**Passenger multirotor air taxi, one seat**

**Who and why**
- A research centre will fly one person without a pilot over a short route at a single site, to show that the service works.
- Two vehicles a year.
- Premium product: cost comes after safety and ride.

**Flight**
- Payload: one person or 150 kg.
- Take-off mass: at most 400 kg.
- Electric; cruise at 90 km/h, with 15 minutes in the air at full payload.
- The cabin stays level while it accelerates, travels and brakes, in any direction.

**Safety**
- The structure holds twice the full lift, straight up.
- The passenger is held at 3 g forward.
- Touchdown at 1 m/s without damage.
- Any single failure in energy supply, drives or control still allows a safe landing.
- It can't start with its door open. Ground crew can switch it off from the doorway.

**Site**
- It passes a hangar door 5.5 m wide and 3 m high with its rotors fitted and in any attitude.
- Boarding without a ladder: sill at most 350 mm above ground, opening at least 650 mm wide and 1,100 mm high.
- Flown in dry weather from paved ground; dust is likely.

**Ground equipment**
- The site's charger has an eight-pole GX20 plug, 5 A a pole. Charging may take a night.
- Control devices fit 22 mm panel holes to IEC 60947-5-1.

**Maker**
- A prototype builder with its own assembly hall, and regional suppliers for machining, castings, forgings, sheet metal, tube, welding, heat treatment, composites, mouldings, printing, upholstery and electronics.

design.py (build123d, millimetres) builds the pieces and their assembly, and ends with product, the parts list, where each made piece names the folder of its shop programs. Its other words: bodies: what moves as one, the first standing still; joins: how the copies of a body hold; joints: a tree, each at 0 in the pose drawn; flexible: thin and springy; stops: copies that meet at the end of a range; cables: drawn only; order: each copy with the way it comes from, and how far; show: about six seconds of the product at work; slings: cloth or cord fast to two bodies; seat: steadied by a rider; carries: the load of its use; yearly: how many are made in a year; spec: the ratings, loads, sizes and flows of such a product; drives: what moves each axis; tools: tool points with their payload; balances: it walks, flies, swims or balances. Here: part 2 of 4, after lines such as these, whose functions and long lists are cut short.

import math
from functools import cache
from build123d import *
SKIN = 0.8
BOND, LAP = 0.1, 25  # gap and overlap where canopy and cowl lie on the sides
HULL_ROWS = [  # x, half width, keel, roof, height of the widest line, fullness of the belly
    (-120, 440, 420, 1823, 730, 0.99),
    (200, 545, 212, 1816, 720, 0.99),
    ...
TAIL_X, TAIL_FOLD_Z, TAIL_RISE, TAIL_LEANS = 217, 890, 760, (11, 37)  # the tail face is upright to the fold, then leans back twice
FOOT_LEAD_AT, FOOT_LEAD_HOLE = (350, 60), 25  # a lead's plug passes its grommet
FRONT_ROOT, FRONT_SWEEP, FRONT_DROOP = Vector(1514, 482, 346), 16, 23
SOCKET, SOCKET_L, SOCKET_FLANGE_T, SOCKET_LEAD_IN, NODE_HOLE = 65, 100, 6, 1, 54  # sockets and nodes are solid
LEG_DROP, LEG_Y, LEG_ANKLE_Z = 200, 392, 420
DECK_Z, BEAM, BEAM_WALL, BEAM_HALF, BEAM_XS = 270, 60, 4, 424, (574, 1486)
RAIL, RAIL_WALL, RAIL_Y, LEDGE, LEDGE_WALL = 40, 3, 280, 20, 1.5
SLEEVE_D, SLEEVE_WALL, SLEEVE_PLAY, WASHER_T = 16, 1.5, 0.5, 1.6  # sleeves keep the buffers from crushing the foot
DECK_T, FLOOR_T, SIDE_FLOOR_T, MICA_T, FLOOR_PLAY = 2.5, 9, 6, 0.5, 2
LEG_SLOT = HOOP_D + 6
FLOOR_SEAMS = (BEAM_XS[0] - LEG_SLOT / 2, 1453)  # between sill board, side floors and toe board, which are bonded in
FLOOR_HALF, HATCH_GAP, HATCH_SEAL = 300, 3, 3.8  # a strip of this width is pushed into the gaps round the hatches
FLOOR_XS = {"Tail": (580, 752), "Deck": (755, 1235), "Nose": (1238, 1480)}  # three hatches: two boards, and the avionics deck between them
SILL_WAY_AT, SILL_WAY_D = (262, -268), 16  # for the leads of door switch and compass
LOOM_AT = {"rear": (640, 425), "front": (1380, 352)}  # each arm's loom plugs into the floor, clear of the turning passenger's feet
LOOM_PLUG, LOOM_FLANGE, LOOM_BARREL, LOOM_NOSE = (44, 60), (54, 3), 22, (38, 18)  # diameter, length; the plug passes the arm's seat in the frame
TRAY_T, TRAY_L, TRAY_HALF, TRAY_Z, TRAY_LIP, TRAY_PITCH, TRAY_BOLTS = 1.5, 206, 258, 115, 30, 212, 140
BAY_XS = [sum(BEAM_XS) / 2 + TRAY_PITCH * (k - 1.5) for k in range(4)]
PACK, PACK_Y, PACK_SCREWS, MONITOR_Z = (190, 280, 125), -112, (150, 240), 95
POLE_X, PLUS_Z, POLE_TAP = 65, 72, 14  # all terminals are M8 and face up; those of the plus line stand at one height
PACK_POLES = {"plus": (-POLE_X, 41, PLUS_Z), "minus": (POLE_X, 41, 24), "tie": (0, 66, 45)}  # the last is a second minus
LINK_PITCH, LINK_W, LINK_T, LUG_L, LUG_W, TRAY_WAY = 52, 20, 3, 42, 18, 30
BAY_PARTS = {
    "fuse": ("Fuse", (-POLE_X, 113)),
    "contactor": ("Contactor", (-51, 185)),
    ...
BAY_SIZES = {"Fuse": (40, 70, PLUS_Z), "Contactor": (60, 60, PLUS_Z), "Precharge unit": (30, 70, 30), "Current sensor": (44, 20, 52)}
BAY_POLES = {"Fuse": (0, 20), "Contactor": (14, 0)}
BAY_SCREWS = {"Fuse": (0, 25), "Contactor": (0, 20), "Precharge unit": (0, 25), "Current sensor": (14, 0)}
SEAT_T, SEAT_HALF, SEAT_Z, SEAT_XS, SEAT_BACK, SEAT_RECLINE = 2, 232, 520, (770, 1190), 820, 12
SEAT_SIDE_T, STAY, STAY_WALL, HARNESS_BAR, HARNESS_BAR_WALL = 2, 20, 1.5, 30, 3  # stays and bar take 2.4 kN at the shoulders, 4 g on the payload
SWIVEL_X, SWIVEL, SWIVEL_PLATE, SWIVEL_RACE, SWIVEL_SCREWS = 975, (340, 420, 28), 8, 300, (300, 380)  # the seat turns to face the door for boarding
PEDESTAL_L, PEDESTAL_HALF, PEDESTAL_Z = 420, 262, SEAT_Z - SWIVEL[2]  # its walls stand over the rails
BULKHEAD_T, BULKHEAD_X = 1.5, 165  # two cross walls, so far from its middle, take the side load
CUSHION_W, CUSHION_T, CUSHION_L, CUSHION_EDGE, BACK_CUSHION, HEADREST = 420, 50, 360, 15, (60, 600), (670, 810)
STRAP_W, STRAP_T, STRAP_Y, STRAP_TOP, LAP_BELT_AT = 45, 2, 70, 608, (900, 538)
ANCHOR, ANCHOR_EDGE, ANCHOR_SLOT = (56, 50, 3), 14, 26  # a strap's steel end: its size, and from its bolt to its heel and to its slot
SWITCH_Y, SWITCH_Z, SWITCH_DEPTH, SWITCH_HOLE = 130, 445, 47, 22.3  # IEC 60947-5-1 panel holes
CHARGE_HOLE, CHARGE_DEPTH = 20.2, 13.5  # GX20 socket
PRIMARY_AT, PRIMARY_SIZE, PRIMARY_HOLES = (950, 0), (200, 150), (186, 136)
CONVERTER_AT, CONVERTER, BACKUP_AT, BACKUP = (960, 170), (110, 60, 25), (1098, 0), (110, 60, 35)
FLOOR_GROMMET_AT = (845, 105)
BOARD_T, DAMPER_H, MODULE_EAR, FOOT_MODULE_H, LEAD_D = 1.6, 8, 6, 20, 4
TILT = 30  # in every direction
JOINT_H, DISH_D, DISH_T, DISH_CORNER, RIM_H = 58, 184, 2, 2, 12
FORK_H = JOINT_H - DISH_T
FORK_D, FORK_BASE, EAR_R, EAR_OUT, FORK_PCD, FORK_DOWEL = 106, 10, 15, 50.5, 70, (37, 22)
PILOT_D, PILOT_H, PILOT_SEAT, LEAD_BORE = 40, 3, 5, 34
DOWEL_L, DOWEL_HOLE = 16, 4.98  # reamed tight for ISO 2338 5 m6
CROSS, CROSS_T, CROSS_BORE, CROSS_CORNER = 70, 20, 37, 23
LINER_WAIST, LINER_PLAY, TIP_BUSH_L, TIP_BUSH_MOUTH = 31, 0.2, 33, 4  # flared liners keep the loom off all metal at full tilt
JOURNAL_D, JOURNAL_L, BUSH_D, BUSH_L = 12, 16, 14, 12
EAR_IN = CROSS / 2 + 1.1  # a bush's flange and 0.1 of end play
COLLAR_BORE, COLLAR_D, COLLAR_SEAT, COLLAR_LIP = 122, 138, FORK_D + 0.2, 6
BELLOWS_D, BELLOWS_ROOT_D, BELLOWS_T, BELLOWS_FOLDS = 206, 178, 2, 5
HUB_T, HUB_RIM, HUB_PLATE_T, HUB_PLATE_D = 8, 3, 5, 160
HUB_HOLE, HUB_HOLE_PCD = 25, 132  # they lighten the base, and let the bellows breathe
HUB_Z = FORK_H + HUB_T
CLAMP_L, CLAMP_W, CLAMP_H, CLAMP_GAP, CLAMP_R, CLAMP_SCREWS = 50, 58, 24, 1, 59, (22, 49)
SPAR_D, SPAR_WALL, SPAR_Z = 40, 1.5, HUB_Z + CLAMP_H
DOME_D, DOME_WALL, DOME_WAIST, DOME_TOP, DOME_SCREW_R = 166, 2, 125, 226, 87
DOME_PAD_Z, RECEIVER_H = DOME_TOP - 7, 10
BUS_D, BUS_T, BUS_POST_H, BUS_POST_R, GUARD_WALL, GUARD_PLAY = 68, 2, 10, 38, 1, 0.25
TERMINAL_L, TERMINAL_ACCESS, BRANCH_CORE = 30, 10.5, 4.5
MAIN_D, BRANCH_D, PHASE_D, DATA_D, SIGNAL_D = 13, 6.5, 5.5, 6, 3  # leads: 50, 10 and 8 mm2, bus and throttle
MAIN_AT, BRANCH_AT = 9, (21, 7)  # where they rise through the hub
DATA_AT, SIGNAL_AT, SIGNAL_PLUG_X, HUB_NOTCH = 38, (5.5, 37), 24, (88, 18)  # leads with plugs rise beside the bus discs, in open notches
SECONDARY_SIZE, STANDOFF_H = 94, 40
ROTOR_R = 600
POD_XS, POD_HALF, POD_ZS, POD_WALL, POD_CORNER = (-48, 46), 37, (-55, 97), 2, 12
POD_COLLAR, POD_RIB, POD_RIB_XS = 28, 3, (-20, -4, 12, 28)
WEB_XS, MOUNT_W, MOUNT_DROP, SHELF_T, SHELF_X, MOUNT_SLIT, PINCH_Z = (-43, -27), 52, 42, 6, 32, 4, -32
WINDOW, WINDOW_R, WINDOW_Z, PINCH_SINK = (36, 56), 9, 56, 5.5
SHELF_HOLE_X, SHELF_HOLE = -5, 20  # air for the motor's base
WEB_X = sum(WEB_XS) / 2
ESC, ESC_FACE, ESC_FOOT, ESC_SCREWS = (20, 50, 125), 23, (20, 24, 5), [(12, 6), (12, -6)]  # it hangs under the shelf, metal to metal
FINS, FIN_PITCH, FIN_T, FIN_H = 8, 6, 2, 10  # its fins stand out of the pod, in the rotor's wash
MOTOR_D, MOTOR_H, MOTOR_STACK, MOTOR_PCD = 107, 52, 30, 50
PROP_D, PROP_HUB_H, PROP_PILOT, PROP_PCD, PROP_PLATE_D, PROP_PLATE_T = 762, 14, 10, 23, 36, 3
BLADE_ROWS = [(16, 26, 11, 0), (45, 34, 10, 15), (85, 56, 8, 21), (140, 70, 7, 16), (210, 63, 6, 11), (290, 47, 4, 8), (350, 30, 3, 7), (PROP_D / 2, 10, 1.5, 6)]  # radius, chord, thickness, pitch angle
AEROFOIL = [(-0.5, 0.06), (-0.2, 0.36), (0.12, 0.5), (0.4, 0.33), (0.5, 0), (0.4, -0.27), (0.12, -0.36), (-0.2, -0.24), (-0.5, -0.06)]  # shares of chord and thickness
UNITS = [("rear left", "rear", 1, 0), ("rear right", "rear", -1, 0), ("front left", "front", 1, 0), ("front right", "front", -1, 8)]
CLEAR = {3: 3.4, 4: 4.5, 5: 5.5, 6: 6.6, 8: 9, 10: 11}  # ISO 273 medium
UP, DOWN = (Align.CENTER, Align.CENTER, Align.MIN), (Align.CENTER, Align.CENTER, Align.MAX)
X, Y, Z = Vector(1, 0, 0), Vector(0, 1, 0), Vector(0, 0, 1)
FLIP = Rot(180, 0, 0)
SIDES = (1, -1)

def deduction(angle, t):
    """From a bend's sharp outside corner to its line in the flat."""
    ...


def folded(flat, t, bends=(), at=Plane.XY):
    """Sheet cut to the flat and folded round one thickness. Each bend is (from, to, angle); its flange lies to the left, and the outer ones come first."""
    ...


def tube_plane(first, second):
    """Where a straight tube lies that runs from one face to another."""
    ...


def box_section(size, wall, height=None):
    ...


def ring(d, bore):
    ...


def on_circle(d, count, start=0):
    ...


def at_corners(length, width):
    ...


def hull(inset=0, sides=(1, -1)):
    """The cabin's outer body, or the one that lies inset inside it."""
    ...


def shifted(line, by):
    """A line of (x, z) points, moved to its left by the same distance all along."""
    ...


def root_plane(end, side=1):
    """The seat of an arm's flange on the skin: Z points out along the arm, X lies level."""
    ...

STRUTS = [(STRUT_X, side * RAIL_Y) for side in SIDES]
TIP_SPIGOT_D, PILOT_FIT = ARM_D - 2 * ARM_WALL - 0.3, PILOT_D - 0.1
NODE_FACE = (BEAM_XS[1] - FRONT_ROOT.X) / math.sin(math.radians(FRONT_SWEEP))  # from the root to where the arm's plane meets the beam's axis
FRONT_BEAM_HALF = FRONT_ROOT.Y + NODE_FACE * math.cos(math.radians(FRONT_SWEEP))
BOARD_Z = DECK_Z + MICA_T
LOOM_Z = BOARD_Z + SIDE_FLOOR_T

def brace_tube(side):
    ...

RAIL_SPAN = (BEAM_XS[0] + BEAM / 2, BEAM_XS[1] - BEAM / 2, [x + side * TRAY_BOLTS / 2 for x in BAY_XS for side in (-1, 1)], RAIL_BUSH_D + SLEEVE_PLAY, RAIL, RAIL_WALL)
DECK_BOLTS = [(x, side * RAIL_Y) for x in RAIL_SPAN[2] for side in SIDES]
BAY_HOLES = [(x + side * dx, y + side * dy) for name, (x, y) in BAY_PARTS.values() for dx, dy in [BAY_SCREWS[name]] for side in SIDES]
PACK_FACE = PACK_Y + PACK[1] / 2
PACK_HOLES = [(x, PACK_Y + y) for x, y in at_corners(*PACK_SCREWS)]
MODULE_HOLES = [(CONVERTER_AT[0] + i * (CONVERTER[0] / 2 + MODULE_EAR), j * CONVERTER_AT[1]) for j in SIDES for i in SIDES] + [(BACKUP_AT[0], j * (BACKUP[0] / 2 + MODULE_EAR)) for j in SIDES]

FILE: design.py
PRIMARY_SCREWS = [(PRIMARY_AT[0] + x, y) for x, y in at_corners(*PRIMARY_HOLES) + at_corners(28, PRIMARY_HOLES[1] - 22)]
FLOOR_GROMMETS = [(FLOOR_GROMMET_AT[0], side * FLOOR_GROMMET_AT[1]) for side in SIDES]


def poles(part):
    """The two terminals of a fuse or contactor."""
    name, at = BAY_PARTS[part]
    return [Vector(*at, PLUS_Z) - Vector(BAY_POLES[name]) * side for side in SIDES]


LINKS = [(Vector(PACK_POLES["plus"]), poles("fuse")[0]), (poles("fuse")[1], poles("contactor")[0]), (poles("contactor")[1], poles("tie fuse")[1])]
MAIN_LUGS = [Pos(at) * Rot(0, 0, 90) for at in (poles("contactor")[1] + Z * LINK_T, Vector(PACK_POLES["minus"]))]


def tie_lugs(way):
    """Plus and minus toward the next bay on one side; a second pair lies on the first, back to back."""
    return [Pos(at + Z * LINK_T * (way < 0)) * Rot(0, 0, 90 - 90 * way) for at in (poles("tie fuse")[0], Vector(PACK_POLES["tie"]))]


def link_sheet():
    with BuildSketch() as flat:
        SlotCenterToCenter(LINK_PITCH, LINK_W)
        with GridLocations(LINK_PITCH, 0, 2, 1):
            Circle(CLEAR[8] / 2, mode=Mode.SUBTRACT)
    return flat.sketch, LINK_T


def make_link():
    return folded(*link_sheet())


def make_lug():
    """Its rubber boot isn't drawn"""
    with BuildPart() as lug:
        with BuildSketch():
            with Locations((4, 0)):
                RectangleRounded(LUG_W + 8, LUG_W, 6)
        extrude(amount=LINK_T)
        with Locations(Plane((LUG_L, 0, MAIN_D / 2 + 0.5), z_dir=X)):
            Cylinder(MAIN_D / 2, LUG_L - 14, align=DOWN)
        Hole(4.2)
    return lug.part


def hat_bends(flange, wall, narrow, lips=()):
    """The folds of a hat section."""
    feet, walls = ([((-s * narrow, s * y), (s * narrow, s * y), angle) for s in SIDES] for y, angle in ((flange, -90), (wall, 90)))
    return [*feet, *lips, *walls]


def tray_sheet():
    less = deduction(90, TRAY_T)
    lip, wall = TRAY_L / 2 - less, TRAY_HALF - less
    flange = wall + DECK_Z - TRAY_Z - 2 * less
    narrow, short = lip - 3, wall - 3
    with BuildSketch() as flat:
        RectangleRounded(2 * narrow, 2 * (flange + RAIL_Y + RAIL / 2 - TRAY_HALF), 5)
        RectangleRounded(2 * (lip + TRAY_LIP - less), 2 * short, 5)
        holes = [(at_corners(TRAY_BOLTS, 2 * (flange + RAIL_Y - TRAY_HALF + TRAY_T - less)), CLEAR[8]), (PACK_HOLES, CLEAR[6]), (BAY_HOLES, CLEAR[4])]
        holes.append(([(at.position.X, wall + at.position.Z + MAIN_D / 2 + TRAY_T - less) for at in MAIN_LUGS], TRAY_WAY))
        for places, d in holes:
            with Locations(places):
                Circle(d / 2, mode=Mode.SUBTRACT)
        with Locations((0, -(wall + flange) / 2)):  # vent
            RectangleRounded(145, 105, 20, mode=Mode.SUBTRACT)
        with Locations((0, PACK_Y)):  # the pack's burst vent blows down through it, at the belly's vents
            RectangleRounded(PACK_SCREWS[0] - 30, PACK_SCREWS[1] - 20, 20, mode=Mode.SUBTRACT)
    return flat.sketch, TRAY_T, hat_bends(flange, wall, narrow, [((s * lip, s * short), (s * lip, -s * short), 90) for s in SIDES])


def make_battery_tray():
    return folded(*tray_sheet())


def make_battery_pack():
    with BuildPart() as pack:
        Box(*PACK, align=UP)
        fillet(pack.edges().filter_by(Axis.Z), 8)
        for x, y, z in PACK_POLES.values():
            with Locations((x, PACK[1] / 2)):
                Box(26, y - PACK_FACE + 13, z, align=(Align.CENTER, Align.MIN, Align.MIN))
            with Locations((x, y - PACK_Y, z)):
                Hole(4, POLE_TAP)
        with Locations((0, PACK[1] / 2, MONITOR_Z)):  # sockets: monitor, fused auxiliary output, and a fused charge input that never feeds back
            Box(70, 10, 14)
        with Locations((0, PACK[1] / 4)):  # burst vent
            Hole(30, 2)
        with Locations(at_corners(*PACK_SCREWS)):
            Hole(3, 12)
    return pack.part


def bay_block(name, corner):
    (dx, dy), size = BAY_SCREWS[name], BAY_SIZES[name]
    with BuildPart(mode=Mode.PRIVATE) as block:
        Box(*size, align=UP)
        fillet(block.edges().filter_by(Axis.Z), corner)
        with Locations((dx, dy), (-dx, -dy)):
            Hole(2, 9)
    return block.part


def pole_mouths(name):
    dx, dy = BAY_POLES[name]
    return [Pos(side * dx, side * dy, PLUS_Z) for side in SIDES]


def in_line(name, corner):
    """A part of the plus line, with two terminals in its top."""
    with BuildPart() as piece:
        add(bay_block(name, corner))
        with Locations(pole_mouths(name)):
            Hole(4, POLE_TAP)
    return piece.part


def make_fuse():
    return in_line("Fuse", 4)


def make_contactor():
    return in_line("Contactor", 18)


def make_precharge_unit():
    with BuildPart() as unit:
        add(bay_block("Precharge unit", 2))
        with Locations((0, 0, BAY_SIZES["Precharge unit"][2])), GridLocations(14, 0, 2, 1):
            Box(4, 100, 8, mode=Mode.SUBTRACT)
    return unit.part


def make_current_sensor():
    with BuildPart() as sensor:
        add(bay_block("Current sensor", 3))
        with Locations(Plane((0, 0, PACK_POLES["minus"][2] + MAIN_D / 2), z_dir=Y)):  # the minus lead passes through, lug first
            Hole(12)
    return sensor.part


def grommet(hole, bore, flange, panel):
    with BuildPart() as piece:
        with Locations((0, 0, 1), (0, 0, -panel - 1)):
            Cylinder(flange / 2, 2)
        fillet(piece.edges(), 0.8)
        Cylinder(hole / 2, panel, align=DOWN)
        Hole(bore / 2)
    return piece.part


def make_tray_grommet():
    return grommet(TRAY_WAY, 24, 36, TRAY_T)


def make_deck_grommet():
    return grommet(40, 32, 48, DECK_T)


def make_belly_grommet():
    return grommet(FOOT_LEAD_HOLE, 19, 30, SKIN)


def floor_bolts(name):
    rear, front = FLOOR_XS[name]
    return [(x, y) for x, y in DECK_BOLTS if rear < x < front]


def hatch(name, *holes):
    rear, front = FLOOR_XS[name]
    with BuildSketch(mode=Mode.PRIVATE) as flat:
        with Locations(((rear + front) / 2, 0)):
            RectangleRounded(front - rear, 2 * FLOOR_HALF, 5)
        for places, d in ((floor_bolts(name), CLEAR[8]), *holes):
            with Locations(places):
                Circle(d / 2, mode=Mode.SUBTRACT)
    return flat.sketch


def hatchway():
    rear, front = FLOOR_XS["Tail"][0] - HATCH_GAP, FLOOR_XS["Nose"][1] + HATCH_GAP
    with BuildSketch(mode=Mode.PRIVATE) as opening:
        with Locations(((rear + front) / 2, 0)):
            RectangleRounded(front - rear, 2 * (FLOOR_HALF + HATCH_GAP), 5 + HATCH_GAP)
    return opening.sketch


@cache
def floor_plan():
    """The skin's inside at the floor's height, less the hatchway and all that passes through."""
    rays = [Axis((SWIVEL_X, 0, DECK_Z), X.rotate(Axis.Z, turn)) for turn in range(-162, 163, 9)]
    edge = [max((at for at, _ in hull(SKIN + FLOOR_PLAY).find_intersection_points(ray)), key=ray.direction.dot) for ray in rays]
    with BuildSketch(mode=Mode.PRIVATE) as plan:
        with BuildLine():
            wall = Spline([(at.X, at.Y) for at in edge])
            Line(wall @ 1, wall @ 0)
        make_face()
        add(hatchway(), mode=Mode.SUBTRACT)
        for side in SIDES:
            with Locations((BEAM_XS[0], side * (FLOOR_HALF + LEG_Y + LEG_SLOT / 2) / 2)):  # a side floor slides in past its leg, and the beam shuts the slot
                Rectangle(LEG_SLOT, LEG_Y + LEG_SLOT / 2 - FLOOR_HALF, mode=Mode.SUBTRACT)
            with Locations(Pos(FRONT_ROOT.X, side * FRONT_ROOT.Y) * Rot(0, 0, side * (90 - FRONT_SWEEP))):  # for a node and its flange
                Rectangle(-2 * NODE_FACE, SOCKET + 4, mode=Mode.SUBTRACT)
                Rectangle(90, 104, mode=Mode.SUBTRACT)
            with Locations((BEAM_XS[1], side * FRONT_BEAM_HALF)):
                Rectangle(SOCKET + 4, 44, mode=Mode.SUBTRACT)
        for places, d in ((STRUTS, 20), ([SILL_WAY_AT], SILL_WAY_D), (list(LOOM_AT.values()), LOOM_PLUG[0] + 0.5)):
            with Locations(places):
                Circle(d / 2, mode=Mode.SUBTRACT)
    return plan.sketch


def fixed_floor(rear, front, half=Align.CENTER, tongue=0):
    """A length of the floor; its tongue runs on between the side floors, to lie on a beam."""
    with BuildSketch(mode=Mode.PRIVATE) as flat:
        with Locations((rear + BOND, 0)):
            Rectangle(front - rear - BOND, 1200, align=(Align.MIN, half))
            if tongue:
                Rectangle(front - rear + tongue, 2 * FLOOR_HALF, align=(Align.MIN, half))
        add(floor_plan(), mode=Mode.INTERSECT)
    return flat.faces().sort_by(SortBy.AREA)[-1]


def sill_board_sheet():
    return fixed_floor(TAIL_X, FLOOR_SEAMS[0], tongue=BEAM), FLOOR_T


def side_floor_sheet():
    return fixed_floor(*FLOOR_SEAMS, Align.MIN), SIDE_FLOOR_T


def toe_board_sheet():
    return fixed_floor(FLOOR_SEAMS[1], HULL_ROWS[-1][0]), SIDE_FLOOR_T


def tail_board_sheet():
    return hatch("Tail"), FLOOR_T


def nose_board_sheet():
    return hatch("Nose"), FLOOR_T


def deck_sheet():
    return hatch("Deck", (MODULE_HOLES + PRIMARY_SCREWS, 3), (FLOOR_GROMMETS, 40)), DECK_T


def make_sill_board():
    return folded(*sill_board_sheet())


def make_side_floor():
    return folded(*side_floor_sheet())


def make_toe_board():
    return folded(*toe_board_sheet())


def make_tail_board():
    return folded(*tail_board_sheet())


def make_nose_board():
    return folded(*nose_board_sheet())


def make_deck():
    return folded(*deck_sheet())


def fire_barrier(board):
    """Mica under the whole of a board."""
    return folded(board[0], MICA_T)


def make_deck_barrier():
    return folded(hatch("Deck", (MODULE_HOLES + PRIMARY_SCREWS, 6), (FLOOR_GROMMETS, 49)), MICA_T)


def make_hatch_seal():
    with BuildPart() as seal:
        with BuildSketch():
            add(hatchway())
            for name in FLOOR_XS:
                add(Face(hatch(name).face().outer_wire()), mode=Mode.SUBTRACT)
            offset(amount=(HATCH_SEAL - HATCH_GAP) / 2)
        extrude(amount=HATCH_GAP)
    return seal.part


def flanged_module(size, fins):
    with BuildPart() as module:
        Box(*size, align=UP)
        fillet(module.edges().filter_by(Axis.Z), 3)
        Box(size[0] + 4 * MODULE_EAR, 20, 3, align=UP)
        with GridLocations(size[0] + 2 * MODULE_EAR, 0, 2, 1):
            Hole(CLEAR[3] / 2)
        if fins:
            with Locations((0, 0, size[2])), GridLocations(0, 8, 1, fins):
                Box(size[0], 5, 10, mode=Mode.SUBTRACT)
    return module.part


def make_converter():
    return flanged_module(CONVERTER, 6)


def make_backup_battery():
    return flanged_module(BACKUP, 0)


def make_primary_board():
    with BuildPart() as board:
        with BuildSketch():
            RectangleRounded(*PRIMARY_SIZE, 4)
            with Locations([(x - PRIMARY_AT[0], y) for x, y in PRIMARY_SCREWS]):
                Circle(1.6, mode=Mode.SUBTRACT)
        extrude(amount=BOARD_T)
    return board.part


def foot_module(length, width):
    with BuildPart() as module:
        Box(length, width, FOOT_MODULE_H, align=UP)
        fillet(module.edges().filter_by(Axis.Z), 4)
    return module.part


def make_radio():
    with BuildPart() as radio:
        add(foot_module(80, 50))
        with Locations(Plane((-40, 0, FOOT_MODULE_H / 2), z_dir=-X)):  # aerial
            Cylinder(4, 50, align=UP)
    return radio.part


def make_range_sensor():
    return foot_module(40, 36)


FLOOR_Z = BOARD_Z + DECK_T
BACK_PLANE = Plane((SEAT_XS[0], 0, SEAT_Z), x_dir=Y, z_dir=X.rotate(Axis.Y, -SEAT_RECLINE))  # rear face of the seat's back; Y runs up it
PEDESTAL_BOLTS = [(x, y) for x, y in DECK_BOLTS if abs(x - SWIVEL_X) < PEDESTAL_L / 2]
SWIVEL_HOLES = [(SWIVEL_X + x, y) for x, y in at_corners(*SWIVEL_SCREWS)]


def pedestal_sheet():
    less = deduction(90, SEAT_T)
    wall = PEDESTAL_HALF - less
    foot = wall + PEDESTAL_Z - FLOOR_Z - 2 * less
    bolts = foot + RAIL_Y - PEDESTAL_HALF + SEAT_T - less
    with BuildSketch() as flat:
        RectangleRounded(PEDESTAL_L, 2 * (bolts + 18), 8)
        with Locations(at_corners(*SWIVEL_SCREWS) + [(x - SWIVEL_X, math.copysign(bolts, y)) for x, y in PEDESTAL_BOLTS]):
            Circle(CLEAR[8] / 2, mode=Mode.SUBTRACT)
        Circle(SWIVEL_RACE / 2 - 15, mode=Mode.SUBTRACT)
        with GridLocations(0, wall + foot, 1, 2), GridLocations(90, 90, 3, 2):  # air for the avionics
            Circle(30, mode=Mode.SUBTRACT)
    return flat.sketch, SEAT_T, hat_bends(foot, wall, PEDESTAL_L / 2), Plane((SWIVEL_X, 0, PEDESTAL_Z), x_dir=X, z_dir=-Z)


def make_pedestal():
    return folded(*pedestal_sheet())


def bulkhead_sheet():
    """The rear one carries key, charge socket and stop button; in the front one their holes only pass air."""
    top = PEDESTAL_Z - SEAT_T
    with BuildSketch() as flat:
        with Locations((0, (top + FLOOR_Z) / 2)):
            RectangleRounded(2 * (PEDESTAL_HALF - SEAT_T), top - FLOOR_Z, 2 * SEAT_T)
        for y, d in ((-SWITCH_Y, SWITCH_HOLE), (0, CHARGE_HOLE), (SWITCH_Y, SWITCH_HOLE)):
            with Locations((y, SWITCH_Z)):
                Circle(d / 2, mode=Mode.SUBTRACT)
        with Locations((0, FLOOR_Z + 80)), GridLocations(90, 0, 5, 1):
            Circle(30, mode=Mode.SUBTRACT)
    return flat.sketch, BULKHEAD_T, [], Plane.YZ.offset(-BULKHEAD_T / 2)


def make_bulkhead():
    return folded(*bulkhead_sheet())


def swivel_half(race):
    """A plate of the seat's swivel with one ring of its ball race; balls, lock and release lever aren't drawn"""
    with BuildPart() as half:
        with BuildSketch():
            Circle(SWIVEL_RACE / 2 + 12)
            for corner in at_corners(*SWIVEL_SCREWS)[:2]:
                SlotCenterPoint((0, 0), corner, SWIVEL[0] - SWIVEL_SCREWS[0])
            Circle(SWIVEL_RACE / 2 - 12, mode=Mode.SUBTRACT)
        extrude(amount=SWIVEL_PLATE)
        extrude(race, SWIVEL[2] - SWIVEL_PLATE - 0.05)
        with Locations(at_corners(*SWIVEL_SCREWS)):
            Hole(4)
    return half.part


def make_swivel_base():
    return swivel_half(ring(SWIVEL_RACE, SWIVEL_RACE - 12))


def make_swivel_top():
    return swivel_half(ring(SWIVEL_RACE + 12, SWIVEL_RACE + 0.3))


def seat_shell_sheet():
    lean = 90 - SEAT_RECLINE
    fold = SEAT_XS[0] + deduction(lean, SEAT_T)
    back = fold + deduction(lean, SEAT_T)  # where heights on the back start in the flat
    with BuildSketch() as flat:
        with Locations(((back - SEAT_BACK + SEAT_XS[1]) / 2, 0)):
            RectangleRounded(SEAT_XS[1] - back + SEAT_BACK, 2 * SEAT_HALF, 30)
        with Locations(SWIVEL_HOLES):
            Circle(CLEAR[8] / 2, mode=Mode.SUBTRACT)
        with Locations((back - STRAP_TOP - 3, 0)), GridLocations(0, 2 * STRAP_Y, 1, 2):  # the shoulder straps' ends pass to the bar
            RectangleRounded(12, ANCHOR[0] + 8, 4, mode=Mode.SUBTRACT)
        with Locations((back - sum(BACK_CUSHION) / 2, 0)), GridLocations(130, 140, 4, 3):
            Circle(48, mode=Mode.SUBTRACT)
        with Locations((back - sum(HEADREST) / 2, 0)), GridLocations(0, 120, 1, 2):
            Circle(48, mode=Mode.SUBTRACT)
        with Locations((SWIVEL_X, 0)), GridLocations(110, 110, 2, 2):
            Circle(35, mode=Mode.SUBTRACT)
    return flat.sketch, SEAT_T, [((fold, -SEAT_HALF), (fold, SEAT_HALF), lean)], Plane.XY.offset(SEAT_Z)


def make_seat_shell():
    return folded(*seat_shell_sheet())


BAR_PLACE = BACK_PLANE.location * Pos(0, STRAP_TOP - HARNESS_BAR / 2, -HARNESS_BAR / 2)
STAY_ENDS = (BAR_PLACE.position, Vector(SEAT_XS[1] - 70, 0, SEAT_Z + 5))
STAY_L = round((STAY_ENDS[1] - STAY_ENDS[0]).length)


def seat_side_sheet():
    (rear, front), low, high = SEAT_XS, SEAT_Z - 8, SEAT_Z + SEAT_T + CUSHION_T
    edge = [(STRAP_TOP - 90, 40), (STRAP_TOP, 40), (SEAT_BACK - 60, 12), (SEAT_BACK - 60, -15), (STRAP_TOP + 10, -HARNESS_BAR - 6)]
    top = [BACK_PLANE.from_local_coords((0, up, depth)) for up, depth in edge]
    with BuildSketch() as flat:
        Polygon((rear - 30, low), (front - 30, low), (front - 30, high), (rear + 90, high), (rear + 20, SEAT_Z + 130), *((p.X, p.Z) for p in top), align=None)
        fillet(flat.vertices(), 8)
        with Locations(LAP_BELT_AT):
            Circle(CLEAR[10] / 2, mode=Mode.SUBTRACT)
    return flat.sketch, SEAT_SIDE_T, [], Plane.XZ.offset(-SEAT_SIDE_T / 2)


def make_seat_side():
    return folded(*seat_side_sheet())


def make_harness_bar():
    with BuildPart() as bar:
        extrude(Plane.YZ * box_section(HARNESS_BAR, HARNESS_BAR_WALL), SEAT_HALF, both=True)
        with Locations([Plane((side * STRAP_Y, 0, 0), z_dir=Y) for side in SIDES]):
            Hole(CLEAR[10] / 2)
    return bar.part


def make_stay_plug():
    """Its gripping ribs are drawn as one"""
    with BuildPart() as plug:
        with BuildSketch():
            RectangleRounded(STAY, STAY, STAY_WALL + 1)
        extrude(amount=4)
        fillet(plug.edges().group_by(Axis.Z)[-1], 2)
        extrude(box_section(STAY - 2 * STAY_WALL + 0.2, 1.5), -11)
    return plug.part


def make_seat_stay():
    with BuildPart() as stay:
        extrude(box_section(STAY, STAY_WALL), STAY_L)
    return stay.part


CUSHIONS = {"seat": (CUSHION_W, CUSHION_L), "back": (CUSHION_W, BACK_CUSHION[1] - BACK_CUSHION[0]), "head": (CUSHION_W - 160, HEADREST[1] - HEADREST[0])}


def cushion(width, length):
    """Foam in a cloth cover, which isn't drawn"""
    with BuildPart() as pad:
        with BuildSketch(Plane.XZ):
            RectangleRounded(width, CUSHION_T, CUSHION_EDGE)
        extrude(amount=-length)
    return pad.part


def make_seat_cushion():
    return cushion(*CUSHIONS["seat"])


def make_back_cushion():
    return cushion(*CUSHIONS["back"])


def make_headrest():
    return cushion(*CUSHIONS["head"])


def make_harness():
    lap, face = SEAT_Z + SEAT_T + CUSHION_T + 0.5, SEAT_T + CUSHION_T + 0.5
    out, top, (belt_x, bolt_z) = SEAT_HALF - ANCHOR[2] - STRAP_T, STRAP_TOP + ANCHOR[2], LAP_BELT_AT
    over = [BACK_PLANE.from_local_coords((0, up, depth)) for up, depth in ((top, ANCHOR_SLOT - HARNESS_BAR / 2), (top, face), (BACK_CUSHION[0] + 20, face))]
    shoulder = [(p.X, p.Z) for p in over] + [(belt_x - 40, lap), (belt_x, lap)]
    belt = [(-out, bolt_z + ANCHOR_SLOT), (-out, lap), (out, lap), (out, bolt_z + ANCHOR_SLOT)]
    with BuildPart() as harness:
        with BuildSketch(Plane.YZ.offset(belt_x)):
            Polygon(*belt, *shifted(belt, STRAP_T)[::-1], align=None)
        with BuildSketch(Plane.XZ.offset(STRAP_Y), Plane.XZ.offset(-STRAP_Y)):
            Polygon(*shoulder, *shifted(shoulder, STRAP_T)[::-1], align=None)
        extrude(amount=STRAP_W / 2, both=True)
        with Locations((belt_x, 0, lap)):  # rotary buckle
            Cylinder(35, 16, align=UP)
    return harness.part


def make_harness_end():
    with BuildPart() as plate:
        with BuildSketch():
            with Locations((0, ANCHOR[1] / 2 - ANCHOR_EDGE)):
                RectangleRounded(*ANCHOR[:2], 6)
            Circle(CLEAR[10] / 2, mode=Mode.SUBTRACT)
            with Locations((0, ANCHOR_SLOT)):
                SlotOverall(STRAP_W + 1, 5, mode=Mode.SUBTRACT)
        extrude(amount=-ANCHOR[2])
    return plate.part


# Under each bolt's head; the strap pulls along Y, so that the bolt is in shear.
LAP_ANCHORS = [Plane((LAP_BELT_AT[0], side * (SEAT_HALF - ANCHOR[2]), LAP_BELT_AT[1]), x_dir=X * side, z_dir=-Y * side).location for side in SIDES]
SHOULDER_ANCHORS = [BAR_PLACE * Plane((side * STRAP_Y, HARNESS_BAR / 2 + ANCHOR[2], 0), x_dir=-X, z_dir=Y).location for side in SIDES]


def switch_body():
    with BuildPart() as body:
        Cylinder(15, 11, align=UP)
        chamfer(body.edges().group_by(Axis.Z)[-1], 1.2)
        Cylinder(11, 14, align=DOWN)
        with Locations((0, 0, 11)):
            Hole(9.1, 9)
    return body.part


def switch_nut():
    with BuildPart() as piece:
        extrude(ring(29, 22), 6)
        with PolarLocations(14.5, 6):
            Hole(1.5)
    return piece.part


def switch_contacts():
    with BuildPart() as contacts:
        with Locations((0, 0, -14)):
            Box(30, 30, 6, align=DOWN)
            Box(20, 38, SWITCH_DEPTH - 14, align=DOWN)
    return contacts.part


def make_charge_socket():
    with BuildPart() as socket:
        Cylinder(12, 2.5, align=DOWN)
        Cylinder(10, CHARGE_DEPTH, align=DOWN)
        Cylinder(10, 13, align=UP)
        Cylinder(8.5, 13, align=UP, mode=Mode.SUBTRACT)
        with Locations((0, 0), *on_circle(11, 7)):
            Cylinder(0.75, 9, align=UP)
    return socket.part


def make_charge_socket_nut():
    with BuildPart() as piece:
        with BuildSketch():
            RegularPolygon(11.5, 6, major_radius=False)
            Circle(10, mode=Mode.SUBTRACT)
        extrude(amount=2)
    return piece.part


def make_stop_button():
    with BuildPart() as head:
        with Locations((0, 0, 20)):
            Cylinder(20, 19, align=UP)
            Cylinder(9, 13, align=DOWN)
        fillet(head.edges().group_by(Axis.Z)[-1], 9)
    return head.part


def make_key():
    with BuildPart() as key:
        with Locations((0, 0, 2.05)):
            Cylinder(9, 10, align=UP)
        with BuildSketch(Plane.YZ):
            with Locations((0, 18)):
                Rectangle(8, 14)
            with Locations((0, 32)):
                RectangleRounded(24, 20, 7)
        extrude(amount=1, both=True)
    return key.part


# ================================================================ universal joint

FORK_TOP = FORK_BASE - FORK_H


def make_fork():
    with BuildPart() as fork:
        with BuildSketch(Plane.XZ):
            Circle(EAR_R)
            Rectangle(2 * EAR_R, -FORK_TOP, align=(Align.CENTER, Align.MAX))
            Circle(BUSH_D / 2, mode=Mode.SUBTRACT)  # H7 for the bushes
        extrude(amount=EAR_OUT, both=True)
        Box(FORK_D, 2 * EAR_IN, 2 * FORK_H, mode=Mode.SUBTRACT)
        with Locations((0, 0, -FORK_H)):
            Cylinder(FORK_D / 2, FORK_BASE, align=UP)
            Cylinder(PILOT_D / 2, PILOT_SEAT, align=UP, mode=Mode.SUBTRACT)
            Cone(PILOT_D / 2 + 0.5, PILOT_D / 2, 0.5, align=UP, mode=Mode.SUBTRACT)
            Hole(LEAD_BORE / 2, FORK_BASE)
            with PolarLocations(FORK_PCD / 2, 6):
                Hole(3, FORK_BASE)
            with Locations(FORK_DOWEL):
                Hole(DOWEL_HOLE / 2, FORK_BASE)
    return fork.part


def make_cross():
    with BuildPart() as cross:
        Box(CROSS, CROSS, CROSS_T)
        chamfer(cross.edges().filter_by(Axis.Z), CROSS_CORNER)
        Hole(CROSS_BORE / 2)  # the leads pass through the joint's centre, where tilting doesn't stretch them
        chamfer(cross.edges().filter_by(GeomType.CIRCLE), 1)
        with Locations(Plane.YZ, Plane.XZ):
            Hole(5)
    return cross.part


def make_cross_liner():
    r, end = CROSS_BORE / 2 - LINER_PLAY, CROSS_T / 2 + 1
    with BuildPart() as liner:
        with BuildSketch(Plane.XZ):
            with BuildLine():
                Polyline((r - 1, -end), (r, -end), (r, end), (r - 1, end))
                ThreePointArc((r - 1, end), (LINER_WAIST / 2, 0), (r - 1, -end))
            make_face()
        revolve(axis=Axis.Z)
    return liner.part


def make_bush():
    """Sold oversize for an H7 seat; drawn as pressed in"""
    with BuildPart() as bush:
        Cylinder(10, 1, align=UP)
        Cylinder(BUSH_D / 2, BUSH_L - 1, align=DOWN)
        chamfer(bush.edges().group_by(Axis.Z)[0], 0.4)
        Hole(JOURNAL_D / 2 + 0.01)
    return bush.part


def make_journal():
    with BuildPart() as screw:
        Cylinder(JOURNAL_D / 2 - 0.015, JOURNAL_L, align=UP)
        Cylinder(5, 16, align=DOWN)
        with Locations((0, 0, JOURNAL_L)):
            Cylinder(9, 8, align=UP)
        rims = screw.edges().group_by(Axis.Z)
        chamfer(rims[0] + rims[-1], 0.8)
        with BuildSketch(Plane.XY.offset(JOURNAL_L + 8)):
            RegularPolygon(3, 6, major_radius=False)
        extrude(amount=-5, mode=Mode.SUBTRACT)
    return screw.part


def collar_top(r):
    """The cone on which a joint's two collars meet at full tilt, whichever way it leans; so the blades keep clear of arm and cabin."""
    return -r * math.tan(math.radians(TILT / 2))


def make_stop_collar():
    seat, inner, outer, lip = COLLAR_SEAT / 2, COLLAR_BORE / 2, COLLAR_D / 2, COLLAR_LIP - FORK_H
    with BuildPart() as collar:
        with BuildSketch(Plane.XZ):
            Polygon((inner, lip), (seat, lip), (seat, -FORK_H), (outer, -FORK_H), (outer, collar_top(outer)), (inner, collar_top(inner)), align=None)
        revolve(axis=Axis.Z)
    return collar.part


def make_dish():
    with BuildPart() as dish:
        with BuildSketch(Plane.XZ) as profile:
            Polygon((PILOT_D / 2 + 0.25, 0), (DISH_D / 2, 0), (DISH_D / 2, RIM_H + 2), (DISH_D / 2 - DISH_T, RIM_H + 2), (DISH_D / 2 - DISH_T, DISH_T), (PILOT_D / 2 + 0.25, DISH_T), align=None)
            for r, z, radius in ((DISH_D / 2, 0, DISH_CORNER + DISH_T), (DISH_D / 2 - DISH_T, DISH_T, DISH_CORNER)):
                fillet(profile.vertices().sort_by_distance((r, z))[0], radius)
        revolve(axis=Axis.Z)
        with PolarLocations(FORK_PCD / 2, 6):
            Hole(CLEAR[6] / 2)
        with Locations(FORK_DOWEL):
            Hole(CLEAR[5] / 2)
    return dish.part


CUFF_LOW, CUFF_HIGH = (4 - JOINT_H, RIM_H + 2 - JOINT_H), (HUB_Z - RIM_H, HUB_Z - 1)


def bellows(pitch):
    """The boot between the dish and a hub that leans by pitch."""
    steps, lean = 2 * BELLOWS_FOLDS, Rot(0, pitch, 0)
    low, high = Vector(0, 0, CUFF_LOW[1] + 1), (lean * Pos(0, 0, CUFF_HIGH[0] - 1)).position
    folds = [(Pos(low + (high - low) * k / steps) * Rot(0, pitch * k / steps, 0), (BELLOWS_D if k % 2 else BELLOWS_ROOT_D) / 2 - BELLOWS_T if 0 < k < steps else DISH_D / 2) for k in range(steps + 1)]
    rings = [(Pos(0, 0, CUFF_LOW[0]), DISH_D / 2), *folds, (lean * Pos(0, 0, CUFF_HIGH[0]), DISH_D / 2)]
    with BuildPart() as boot:
        for wall, mode in ((BELLOWS_T, Mode.ADD), (0, Mode.SUBTRACT)):
            for place, r in rings:
                with BuildSketch(place):
                    Circle(r + wall)
            loft(ruled=True, mode=mode)
    return boot.part


def make_bellows():
    return bellows(0)


def make_leaning_bellows():
    return bellows(UNITS[3][3])


def make_bellows_cuff():
    with BuildPart() as cuff:  # the boot's upper end, which tilts with the hub
        extrude(ring(DISH_D + 2 * BELLOWS_T, DISH_D), CUFF_HIGH[1] - CUFF_HIGH[0])
    return cuff.part


def make_band():
    r = DISH_D / 2 + BELLOWS_T
    with BuildPart() as band:
        Cylinder(r + 0.8, 9)
        with Locations(Plane((0, r + 4.6, 0), z_dir=X)):  # worm housing
            Cylinder(4.4, 22)
        Hole(r)
    return band.part


# ================================================================ hub

SPAR_TURNS = [Rot(0, 0, 45 + 90 * k) for k in range(4)]
CLAMP_HOLES = [tuple((turn * Pos(CLAMP_R + x, y)).position)[:2] for turn in SPAR_TURNS for x, y in at_corners(*CLAMP_SCREWS)]
UPPER_FORK = Rot(0, 0, 90) * FLIP
HUB_DOWEL = tuple((UPPER_FORK * Pos(*FORK_DOWEL)).position)[:2]


def make_hub_base():
    with BuildPart() as base:
        with Locations((0, 0, HUB_Z)):
            Cylinder(DISH_D / 2, RIM_H, align=DOWN)
        with Locations((0, 0, FORK_H)):
            Cylinder(DISH_D / 2 - HUB_RIM, RIM_H, align=DOWN, mode=Mode.SUBTRACT)
            Cylinder(PILOT_FIT / 2, PILOT_H, align=DOWN)
        chamfer(base.edges().filter_by(GeomType.CIRCLE).group_by(Axis.Z)[1], 0.5)
        Hole(LEAD_BORE / 2)
        with Locations((0, 0, HUB_Z)), PolarLocations(FORK_PCD / 2, 6, 30):
            CounterSinkHole(CLEAR[6] / 2, 6.8, counter_sink_angle=90)
        for places, d in ((CLAMP_HOLES, 5), (on_circle(2 * CLAMP_R, 4, 45), DOWEL_HOLE), (on_circle(2 * DOME_SCREW_R, 4), 3), ([HUB_DOWEL], 5.1), (on_circle(HUB_HOLE_PCD, 4), HUB_HOLE)):
            with Locations(places):
                Hole(d / 2)
    return base.part


def make_spar_clamp():
    with BuildPart() as clamp:
        with Locations((0, 0, -CLAMP_H)):
            Box(CLAMP_L, CLAMP_W, CLAMP_H - CLAMP_GAP / 2, align=UP)
        with Locations(Plane.YZ):
            Hole(SPAR_D / 2)
        with Locations(at_corners(*CLAMP_SCREWS)):
            Hole(CLEAR[5] / 2)
        Hole(2.55)
    return clamp.part


SPAR_SPAN = (CLAMP_R - CLAMP_L / 2, ROTOR_R + WEB_XS[1])


def make_spar():
    with BuildPart() as spar:
        extrude(Plane.YZ.offset(SPAR_SPAN[0]) * ring(SPAR_D, SPAR_D - 2 * SPAR_WALL), SPAR_SPAN[1] - SPAR_SPAN[0])
        with Locations((CLAMP_R, 0, -SPAR_D / 2)):  # for the pin that sets it upright
            Hole(2.55, 5)
        with Locations(Plane((ROTOR_R + WEB_X, 0, 0), z_dir=Y)):  # the pod's screws pin the motor mount
            Hole(2.1)
    return spar.part


def hub_plate_sheet():
    with BuildSketch() as flat:
        add(ring(HUB_PLATE_D, 62))
        SlotOverall(*HUB_NOTCH, rotation=90, mode=Mode.SUBTRACT)
        with PolarLocations(HUB_PLATE_D / 2, 4):
            Circle(24, mode=Mode.SUBTRACT)
        for places, d in ((CLAMP_HOLES, CLEAR[5]), (on_circle(2 * CLAMP_R, 4, 45), 3), (on_circle(2 * BUS_POST_R, 2), 4)):
            with Locations(places):
                Circle(d / 2, mode=Mode.SUBTRACT)
    return flat.sketch, HUB_PLATE_T


def make_hub_plate():
    return folded(*hub_plate_sheet())


def bus_ways(pole):
    """Place and size of what passes through a distributor disc: the minus leads, and the key for the plus terminal's screw."""
    if pole > 0:
        return [(Pos(-MAIN_AT, 0), TERMINAL_ACCESS)]
    return [(Pos(MAIN_AT, 0), MAIN_D), *((turn * Pos(*BRANCH_AT), BRANCH_D) for turn in SPAR_TURNS)]


def bus_sheet(pole):
    """A distributor disc; pole is -1 for plus and 1 for minus. Its main lead is screwed on, and its four branches are soldered into holes."""
    with BuildSketch() as flat:
        Circle(BUS_D / 2)
        SlotCenterToCenter(2 * BUS_POST_R, 12)
        with PolarLocations(BUS_POST_R, 2):
            Circle(CLEAR[4] / 2, mode=Mode.SUBTRACT)
        with Locations((pole * MAIN_AT, 0)):
            Circle(CLEAR[6] / 2, mode=Mode.SUBTRACT)
        with Locations([turn * Pos(BRANCH_AT[0], pole * BRANCH_AT[1]) for turn in SPAR_TURNS]):
            Circle(BRANCH_CORE / 2, mode=Mode.SUBTRACT)
        for at, d in bus_ways(pole):
            with Locations(at):
                Circle(d / 2 + GUARD_WALL + 2 * GUARD_PLAY, mode=Mode.SUBTRACT)
    return flat.sketch, BUS_T


def make_plus_bus():
    return folded(*bus_sheet(-1))


def make_minus_bus():
    return folded(*bus_sheet(1))

def make_bus_guard():
    with BuildPart() as guard:  # lies on the plus disc and lines the ways through both discs
        Cylinder(BUS_D / 2 - 2, 2, align=UP)
        for pole, rise in ((-1, 5), (1, BUS_POST_H + BUS_T + 1)):
            for at, d in bus_ways(pole):
                with Locations(at * Pos(0, 0, -BUS_T - 1)):
                    Cylinder(d / 2 + GUARD_PLAY + GUARD_WALL, BUS_T + 1 + rise, align=UP)
                    Hole(d / 2 + GUARD_PLAY)
        with Locations((-MAIN_AT, 0)):  # the key's way ends on the plus disc
            Cylinder(TERMINAL_ACCESS / 2 + 2 * GUARD_WALL, BUS_T + 1, align=DOWN, mode=Mode.SUBTRACT)
    return guard.part


def make_main_terminal():
    with BuildPart() as terminal:
        Cylinder(MAIN_D / 2, TERMINAL_L, align=DOWN)
        Hole(3, 10)
    return terminal.part


def make_secondary_board():
    with BuildPart() as board:
        with BuildSketch():
            RectangleRounded(SECONDARY_SIZE, SECONDARY_SIZE, 4)
            with PolarLocations(CLAMP_R, 4, 45):
                Circle(1.6, mode=Mode.SUBTRACT)
        extrude(amount=BOARD_T)
    return board.part


def make_dome():
    r = DOME_D / 2
    with BuildPart() as dome:
        with Locations((0, 0, HUB_Z)), PolarLocations(DOME_SCREW_R - 1, 4):
            Box(11, 12, 3, align=UP)
        for wall, mode in ((0, Mode.ADD), (DOME_WALL, Mode.SUBTRACT)):
            with BuildSketch(Plane.XZ):
                with Locations((0, DOME_WAIST)):
                    Ellipse(r - wall, DOME_TOP - DOME_WAIST - wall)
                    Rectangle(2 * r, 2 * r, align=Align.MIN, mode=Mode.INTERSECT)
                    Rectangle(r - wall, DOME_WAIST - HUB_Z, align=(Align.MIN, Align.MAX))
                if wall:  # a flat under the crown takes the satellite receiver
                    Rectangle(2 * r, 2 * DOME_PAD_Z, mode=Mode.INTERSECT)
            revolve(axis=Axis.Z, mode=mode)
        with Locations((0, 0, HUB_Z)), PolarLocations(r, 4, 45):
            Box(30, CLAMP_W + 1, 2 * CLAMP_H + 0.5, align=UP, mode=Mode.SUBTRACT)
        with Locations((0, 0, HUB_Z)), PolarLocations(DOME_SCREW_R, 4):
            Hole(CLEAR[3] / 2, 4)
    return dome.part


def make_receiver():
    with BuildPart() as receiver:
        Box(26, 26, RECEIVER_H, align=DOWN)
        fillet(receiver.edges().filter_by(Axis.Z), 3)
    return receiver.part


# ================================================================ rotor drive; the origin lies where spar and motor axes meet, X outward


def make_motor_mount():
    top = POD_ZS[1]
    with BuildPart() as mount:
        with BuildSketch(Plane.YZ.offset(WEB_XS[0])):
            with Locations((0, (top - MOUNT_DROP) / 2)):
                Rectangle(MOUNT_W, top + MOUNT_DROP)
            Circle(SPAR_D / 2, mode=Mode.SUBTRACT)
            Rectangle(MOUNT_SLIT, MOUNT_DROP, align=(Align.CENTER, Align.MAX), mode=Mode.SUBTRACT)
            with Locations((0, WINDOW_Z)):
                RectangleRounded(*WINDOW, WINDOW_R, mode=Mode.SUBTRACT)
        extrude(amount=WEB_XS[1] - WEB_XS[0])
        with Locations(((WEB_XS[0] + SHELF_X) / 2, 0, top)):
            Box(SHELF_X - WEB_XS[0], MOUNT_W, SHELF_T, align=DOWN)
        with PolarLocations(MOTOR_PCD / 2, 4, 45):
            Hole(CLEAR[5] / 2)
        with Locations(ESC_SCREWS):
            Hole(2)
        with Locations((SHELF_HOLE_X, 0)):
            Hole(SHELF_HOLE / 2)
        with Locations(Plane((WEB_X, MOUNT_W / 2, PINCH_Z), z_dir=Y)):  # the screw across the slit
            CounterBoreHole(CLEAR[5] / 2, 5, PINCH_SINK, MOUNT_W / 2)
            Hole(2.5)
        with Locations(Plane((WEB_X, 0, 0), z_dir=Y)):  # for the pod's screws
            Hole(2)
    return mount.part


ESC_TOP = POD_ZS[1] - SHELF_T


def make_pod():
    length, middle = POD_XS[1] - POD_XS[0], sum(POD_XS) / 2
    with BuildPart() as pod:
        for wall, mode in ((0, Mode.ADD), (POD_WALL, Mode.SUBTRACT)):
            with BuildSketch(Plane.XY.offset(POD_ZS[0] + wall)):
                with Locations((middle, 0)):
                    RectangleRounded(length - 2 * wall, 2 * (POD_HALF - wall), POD_CORNER - wall)
            extrude(amount=POD_ZS[1] - POD_ZS[0] - 0.5, mode=mode)
        chamfer(pod.edges().group_by(Axis.Z)[0], 1)
        with Locations([Plane((WEB_X, side * (MOUNT_W / 2 + 0.1), 0), z_dir=Y * side) for side in SIDES]):
            Cylinder(6, POD_HALF - MOUNT_W / 2 - 2, align=UP)
            Hole(CLEAR[4] / 2, POD_HALF)
        with Locations([(x, side * POD_HALF, sum(POD_ZS) / 2) for x in POD_RIB_XS for side in SIDES]):
            Box(POD_RIB, POD_RIB, POD_ZS[1] - POD_ZS[0] - 16)
        with BuildSketch(Plane.YZ.offset(POD_XS[0])):  # collar round the spar
            Circle(SPAR_D / 2 + 0.5 + POD_WALL)
            Rectangle(SPAR_D + 1 + 2 * POD_WALL, SPAR_D / 2, align=(Align.CENTER, Align.MIN))
        extrude(amount=-POD_COLLAR)
        with BuildSketch(Plane.YZ.offset(POD_XS[0] - POD_COLLAR)):  # it slides up past the spar; air and the motor's leads use the same slot
            with Locations((0, POD_ZS[1])):
                SlotCenterToCenter(2 * POD_ZS[1], SPAR_D + 1, rotation=90)
        extrude(amount=POD_COLLAR + POD_WALL + 1, mode=Mode.SUBTRACT)
        with Locations((POD_XS[1], 0, ESC_TOP - ESC[2] - 2)):  # and past the speed controller's fins
            Box(4 * POD_WALL, FINS * FIN_PITCH, 2 * ESC[2], align=UP, mode=Mode.SUBTRACT)
        with BuildSketch(Plane.XY.offset(POD_ZS[0])), GridLocations(12, 0, 5, 1):  # air outlets
            SlotOverall(46, 5, rotation=90)
        extrude(amount=POD_WALL, mode=Mode.SUBTRACT)
    return pod.part


def make_speed_controller():
    with BuildPart() as esc:
        with Locations((ESC_FACE, 0, ESC_TOP)):
            Box(*ESC, align=(Align.MIN, Align.CENTER, Align.MAX))
            Box(*ESC_FOOT, align=(Align.MAX, Align.CENTER, Align.MAX))
            with GridLocations(0, FIN_PITCH, 1, FINS):
                Box(ESC[0] + FIN_H, FIN_T, ESC[2], align=(Align.MIN, Align.CENTER, Align.MAX))
        with Locations([(*at, ESC_TOP) for at in ESC_SCREWS]):
            Hole(CLEAR[4] / 2)
    return esc.part


def make_stator():
    with BuildPart() as stator:
        Cylinder(MOTOR_D / 2 - 1.5, 8, align=UP)
        Cylinder(MOTOR_D / 2 - 5, MOTOR_STACK + 8, align=UP)
        with Locations((0, 0, 12)), PolarLocations(MOTOR_D / 2 - 10, 12):  # winding slots
            Box(18, 4, MOTOR_STACK, align=UP, mode=Mode.SUBTRACT)
        with Locations((0, 0, MOTOR_STACK + 8)):  # its two sealed bearings lie in this bore
            Hole(7.53, MOTOR_STACK + 6)
        with PolarLocations(MOTOR_PCD / 2, 4, 45):
            Hole(2.5, 11)
    return stator.part


def make_bell():
    with BuildPart() as bell:
        with Locations((0, 0, 9)):
            Cylinder(MOTOR_D / 2, MOTOR_STACK + 6, align=UP)
            chamfer(bell.edges().group_by(Axis.Z)[-1], 2)
            Cylinder(MOTOR_D / 2 - 4.5, MOTOR_STACK + 2, align=UP, mode=Mode.SUBTRACT)
        with PolarLocations(35, 6):  # cooling holes
            Hole(10)
        with Locations((0, 0, MOTOR_H)):
            Cylinder(19, MOTOR_H - MOTOR_STACK - 8.05, align=DOWN)
            Cylinder(7.5, MOTOR_H - 3, align=DOWN)
            Cylinder(PROP_PILOT / 2 - 0.02, PROP_HUB_H + 2, align=UP)
            with PolarLocations(PROP_PCD / 2, 4, 45):
                Hole(2, 10)
        chamfer(bell.edges().group_by(Axis.Z)[-1], 0.6)
    return bell.part


def propeller(hand):
    """Two blades, 30 x 10.5 inches; hand 1 turns anticlockwise seen from above."""
    outlines = []
    for r, chord, thick, angle in BLADE_ROWS:
        points = [Vector(r, hand * u * chord, v * thick).rotate(Axis.X, hand * angle) for u, v in AEROFOIL]
        outlines.append(Wire([Edge.make_spline(points, parameters=list(range(len(points)))), Edge.make_line(points[-1], points[0])]))
    with BuildPart() as prop:
        Cylinder(22, PROP_HUB_H)
        with PolarLocations(0, 2):
            add(Solid.make_loft(outlines))
        Hole(PROP_PILOT / 2, PROP_HUB_H)
        with PolarLocations(PROP_PCD / 2, 4, 45):
            Hole(2.1, PROP_HUB_H)
    return prop.part


def make_left_propeller():
    return propeller(1)


def make_right_propeller():
    return propeller(-1)


def propeller_plate_sheet():
    with BuildSketch() as flat:
        add(ring(PROP_PLATE_D, PROP_PILOT + 0.3))
        with PolarLocations(PROP_PCD / 2, 4, 45):
            Circle(CLEAR[4] / 2, mode=Mode.SUBTRACT)
    return flat.sketch, PROP_PLATE_T


def make_propeller_plate():
    return folded(*propeller_plate_sheet())


# ================================================================ standard parts

HEADS = {  # diameter, height, key
    "ISO4762": {4: (7, 4, 3), 5: (8.5, 5, 4), 6: (10, 6, 5)},
    "ISO7380": {3: (5.7, 1.65, 2), 4: (7.6, 2.2, 2.5), 5: (9.5, 2.75, 3), 6: (10.5, 3.3, 4), 8: (14, 4.4, 5), 10: (17.5, 5.5, 6)},
    "ISO10642": {6: (13.4, 3.7, 4)},
}


@cache
def screw(standard, d, length):
    head, high, key = HEADS[standard][d]
    top = 0 if standard == "ISO10642" else high
    with BuildPart() as piece:
        Cylinder(d / 2, length, align=DOWN)
        chamfer(piece.edges().group_by(Axis.Z)[0], 0.1 * d)
        if standard == "ISO10642":
            Cone(d / 2, head / 2, high, align=DOWN)
        else:
            Cylinder(head / 2, high, align=UP)
            chamfer(piece.edges().group_by(Axis.Z)[-1], high * (0.1 if standard == "ISO4762" else 0.65))
        with BuildSketch(Plane.XY.offset(top)):
            RegularPolygon(key / 2, 6, major_radius=False)
        extrude(amount=-0.6 * high, mode=Mode.SUBTRACT)
    return piece.part


def lock_nut(d, flats, high, overall):
    with BuildPart() as piece:
        with BuildSketch():
            RegularPolygon(flats / 2, 6, major_radius=False)
        extrude(amount=high)
        Cylinder(flats / 2 - 0.5, overall, align=UP)
        Hole(d / 2)
    return piece.part


def washer(d):
    with BuildPart() as piece:
        extrude(ring(2 * d, d + 0.4), WASHER_T)
    return piece.part


def make_dowel():
    with BuildPart() as dowel:
        Cylinder(2.5, DOWEL_L, align=UP)
        chamfer(dowel.edges().filter_by(GeomType.CIRCLE), 0.5)
    return dowel.part


def pillar(d, flats, high, stud, depth):
    with BuildPart() as piece:
        with BuildSketch():
            RegularPolygon(flats / 2, 6, major_radius=False)
        extrude(amount=high)
        Cylinder(d / 2, stud, align=DOWN)
        with Locations((0, 0, high)):
            Hole(d / 2, depth)
    return piece.part


def make_standoff():
    return pillar(3, 5.5, STANDOFF_H, 6, 6)


def make_bus_post():
    return pillar(4, 8, BUS_POST_H, 8, 7.5)


def make_damper():
    with BuildPart() as damper:
        Cylinder(3.5, DAMPER_H, align=UP)
        Cylinder(1.5, 4.5, align=DOWN)
        with Locations((0, 0, DAMPER_H)):
            Hole(1.5, 5.5)
    return damper.part


# ================================================================ putting it together

PLACES, BODIES, JOINS, JOINTS, STOPS, DRIVES, SLINGS, CABLES = {}, {"cabin": []}, [], [], [], [], [], []
HERE = Location()


def point(at, local=(0, 0, 0)):
    return (at * Pos(Vector(local))).position


def heading(at, local):
    return (point(at, local) - at.position).normalized()


def join(how, firsts, seconds):
    JOINS.extend([first, second, how] for first in firsts for second in seconds)


def hinge(name, on, moves, at, axis=Z, **more):
    JOINTS.append({"name": name, "type": "hinge", "on": on, "moves": moves, "at": list(at.position), "axis": list(heading(at, axis)), **more})


class Bench:
    """A group of pieces that is built up step by step, in coordinates of its own."""

    def __init__(self, name, body="cabin", at=HERE):
        self.name, self.body, self.at, self.steps = name, body, at, []

    def lay(self, piece, places=HERE, body=None):
        copies = []
        for place in places if isinstance(places, list) else [places]:
            PLACES.setdefault(piece, []).append(self.at * place)
            copies.append(f"{piece}-{len(PLACES[piece])}")
        BODIES.setdefault(body or self.body, []).extend(copies)
        return copies

    def put(self, copies, come=Z, travel=300):
        """They come from one direction, along a list of moves, or are opened and laid round."""
        if isinstance(come, str):
            self.steps.append({"put": copies, "in_place": come})
        elif isinstance(come, list):
            self.steps.append({"put": copies, "path": [list(point(self.at, move) - self.at.position) for move in come]})
        else:
            self.steps.append({"put": copies, "from": list(heading(self.at, come)), "travel": travel} if self.steps else {"put": copies})

    def fit(self, piece, places=HERE, come=Z, travel=300, body=None, **joins):
        copies = self.lay(piece, places, body)
        self.put(copies, come, travel)
        for how, others in joins.items():
            join(how, copies, others)
        return copies

    def fasten(self, piece, places, travel=70, body=None):
        """Screws and nuts come along their own axes. Every screw in a tapped metal hole is set with medium threadlocker."""
        rows = {}
        for place in places:
            rows.setdefault(tuple(round(v, 6) for v in heading(place, Z)), []).append(place)
        return [copy for come, row in rows.items() for copy in self.fit(piece, row, Vector(come), travel, body)]

    def take(self, other, come=Z, travel=400):
        self.steps.append({"group": other.name, "steps": other.steps})
        self.put([f"@{other.name}"], come, travel)


def level(holes, z=0, turn=HERE):
    return [Pos(x, y, z) * turn for x, y in holes]


RAIL_Z, BEAM_Z = DECK_Z - TRAY_T - RAIL / 2, DECK_Z - BEAM / 2
HANDS = {1: "Left", -1: "Right"}


def build_frame(cabin):
    """It carries all flight loads: TIG-welded in a jig with 4643 filler, solution-treated, quenched and aged to T6 as one, and then bored for the arms."""
    rear_beam = cabin.fit("Beam", Pos(BEAM_XS[0], 0, BEAM_Z))
    rails = cabin.fit("Rail", [Pos(0, side * RAIL_Y, RAIL_Z) for side in SIDES], X, weld=rear_beam)
    for side, tube in zip(SIDES, rails):
        cabin.fit("Rail bush", [Pos(x, side * RAIL_Y, RAIL_Z + RAIL / 2 - RAIL_WALL) for x in RAIL_SPAN[2]], -Z, weld=[tube])
        cabin.fit("Ledge", Pos(0, side * (RAIL_Y + RAIL / 2), DECK_Z) * Rot(45 * side - 135, 0, 0), Y * side, weld=[tube])
    cabin.fit("Tail rail", [Pos(0, side * RAIL_Y, BEAM_Z) for side in SIDES], -X, weld=rear_beam)
    front_beam = cabin.fit("Front beam", Pos(BEAM_XS[1], 0, BEAM_Z), X, weld=rails)
    shoulders = []
    for side, hand in HANDS.items():
        rear, front = (root_plane(end, side).offset(-SKIN - SOCKET_FLANGE_T) for end in ("rear", "front"))
        socket = cabin.fit("Socket", rear.location, weld=cabin.fit(f"{hand} leg", weld=rear_beam))
        node = cabin.fit("Front node", Plane(front.origin, x_dir=front.z_dir, z_dir=-front.x_dir).location, Y * side, weld=front_beam)
        cabin.fit(f"{hand} brace", tube_plane(*brace_tube(side)[0]).location, Y * side, weld=socket + node)
        for root, block in ((rear, socket), (front, node)):
            cabin.fit("Socket flange", root.location, root.z_dir, weld=block)
        shoulders += socket
    cabin.fit("Roof bow", weld=shoulders)


def bay_place(k):
    return Pos(BAY_XS[k], 0, TRAY_Z + TRAY_T) * Rot(0, 0, 90 - 90 * UNITS[k][2])


def tied_ways(k):
    """The sides, in a bay's own coordinates, on which it has a neighbour."""
    return [way for way in SIDES if 0 <= k + way * UNITS[k][2] < len(UNITS)]


def build_bay(k):
    """It is wired on the bench, with every terminal open from above."""
    bay = Bench(f"{UNITS[k][0]} bay", at=bay_place(k))
    tray = bay.fit("Battery tray", Pos(0, 0, -TRAY_T))
    bay.fit("Tray grommet", [Plane((at.position.X, TRAY_HALF, at.position.Z + MAIN_D / 2), z_dir=Y).location for at in MAIN_LUGS], Y, 30, snap=tray)
    bay.fit("Battery pack", Pos(0, PACK_Y))
    bay.fasten("Button screw M6x10", level(PACK_HOLES, -TRAY_T, FLIP))
    for piece, at in BAY_PARTS.values():
        bay.fit(piece, Pos(*at))
    bay.fasten("Button screw M4x8", level(BAY_HOLES, -TRAY_T, FLIP))
    bay.fit("Link", [Plane((a + b) / 2, x_dir=b - a, z_dir=Z).location for a, b in LINKS])
    lugs = MAIN_LUGS + [at for way in tied_ways(k) for at in tie_lugs(way)]
    for at in lugs:
        bay.fit("Lug", at)
    tops = {(at.X, at.Y): at.Z + LINK_T for at in [*(end for link in LINKS for end in link), *(lug.position for lug in lugs)]}
    bay.fasten("Button screw M8x16", [Pos(*at, z) for at, z in tops.items()])
    return bay


PRIMARY_Z = FLOOR_Z + DAMPER_H


def build_floor(name, piece, side=1):
    floor = Bench(piece.lower() + " turned over" * (side < 0))
    turn, board, mica = (HERE, BOARD_Z, DECK_Z) if side > 0 else (FLIP, LOOM_Z, BOARD_Z)
    panel = floor.fit(piece, Pos(0, 0, board) * turn)
    floor.fit(f"{name} barrier", Pos(0, 0, mica) * turn, -Z, glue=panel)
    return floor


def build_side_floors(cabin):
    """Bonded on the frame before the sides close round it; they lie far from every seam."""
    for k, side in enumerate(SIDES, 1):
        floor, sockets = build_floor("Side", "Side floor", side), [(x, side * y) for x, y in LOOM_AT.values()]
        floor.fit("Loom socket", level(sockets, LOOM_Z))
        floor.fasten("Loom socket nut", level(sockets, DECK_Z, FLIP))
        cabin.take(floor, Y * side)
        join("glue", [f"Side barrier-{k}"], [f"Ledge-{k}"])


def build_avionics():
    deck = build_floor("Deck", "Deck")
    deck.fit("Deck grommet", level(FLOOR_GROMMETS, FLOOR_Z), Z, 30, snap=["Deck-1"])
    deck.fit("Converter", [Pos(CONVERTER_AT[0], side * CONVERTER_AT[1], FLOOR_Z) for side in SIDES])
    deck.fit("Backup battery", Pos(*BACKUP_AT, FLOOR_Z) * Rot(0, 0, 90))
    deck.fasten("Button screw M3x6", level(MODULE_HOLES, FLOOR_Z + 3))
    deck.fasten("Damper", level(PRIMARY_SCREWS, FLOOR_Z))
    deck.fit("Primary board", Pos(*PRIMARY_AT, PRIMARY_Z))
    deck.fasten("Button screw M3x6", level(PRIMARY_SCREWS, PRIMARY_Z + BOARD_T))
    return deck


# Key, charge socket and stop button face the door, for the ground crew; they lie back under the pedestal's top, out of the passenger's reach.
KEY_PLACE, CHARGE_PLACE, STOP_PLACE = (Plane((SWIVEL_X - BULKHEAD_X - BULKHEAD_T / 2, y, SWITCH_Z), x_dir=-Y, z_dir=-X).location for y in (SWITCH_Y, 0, -SWITCH_Y))
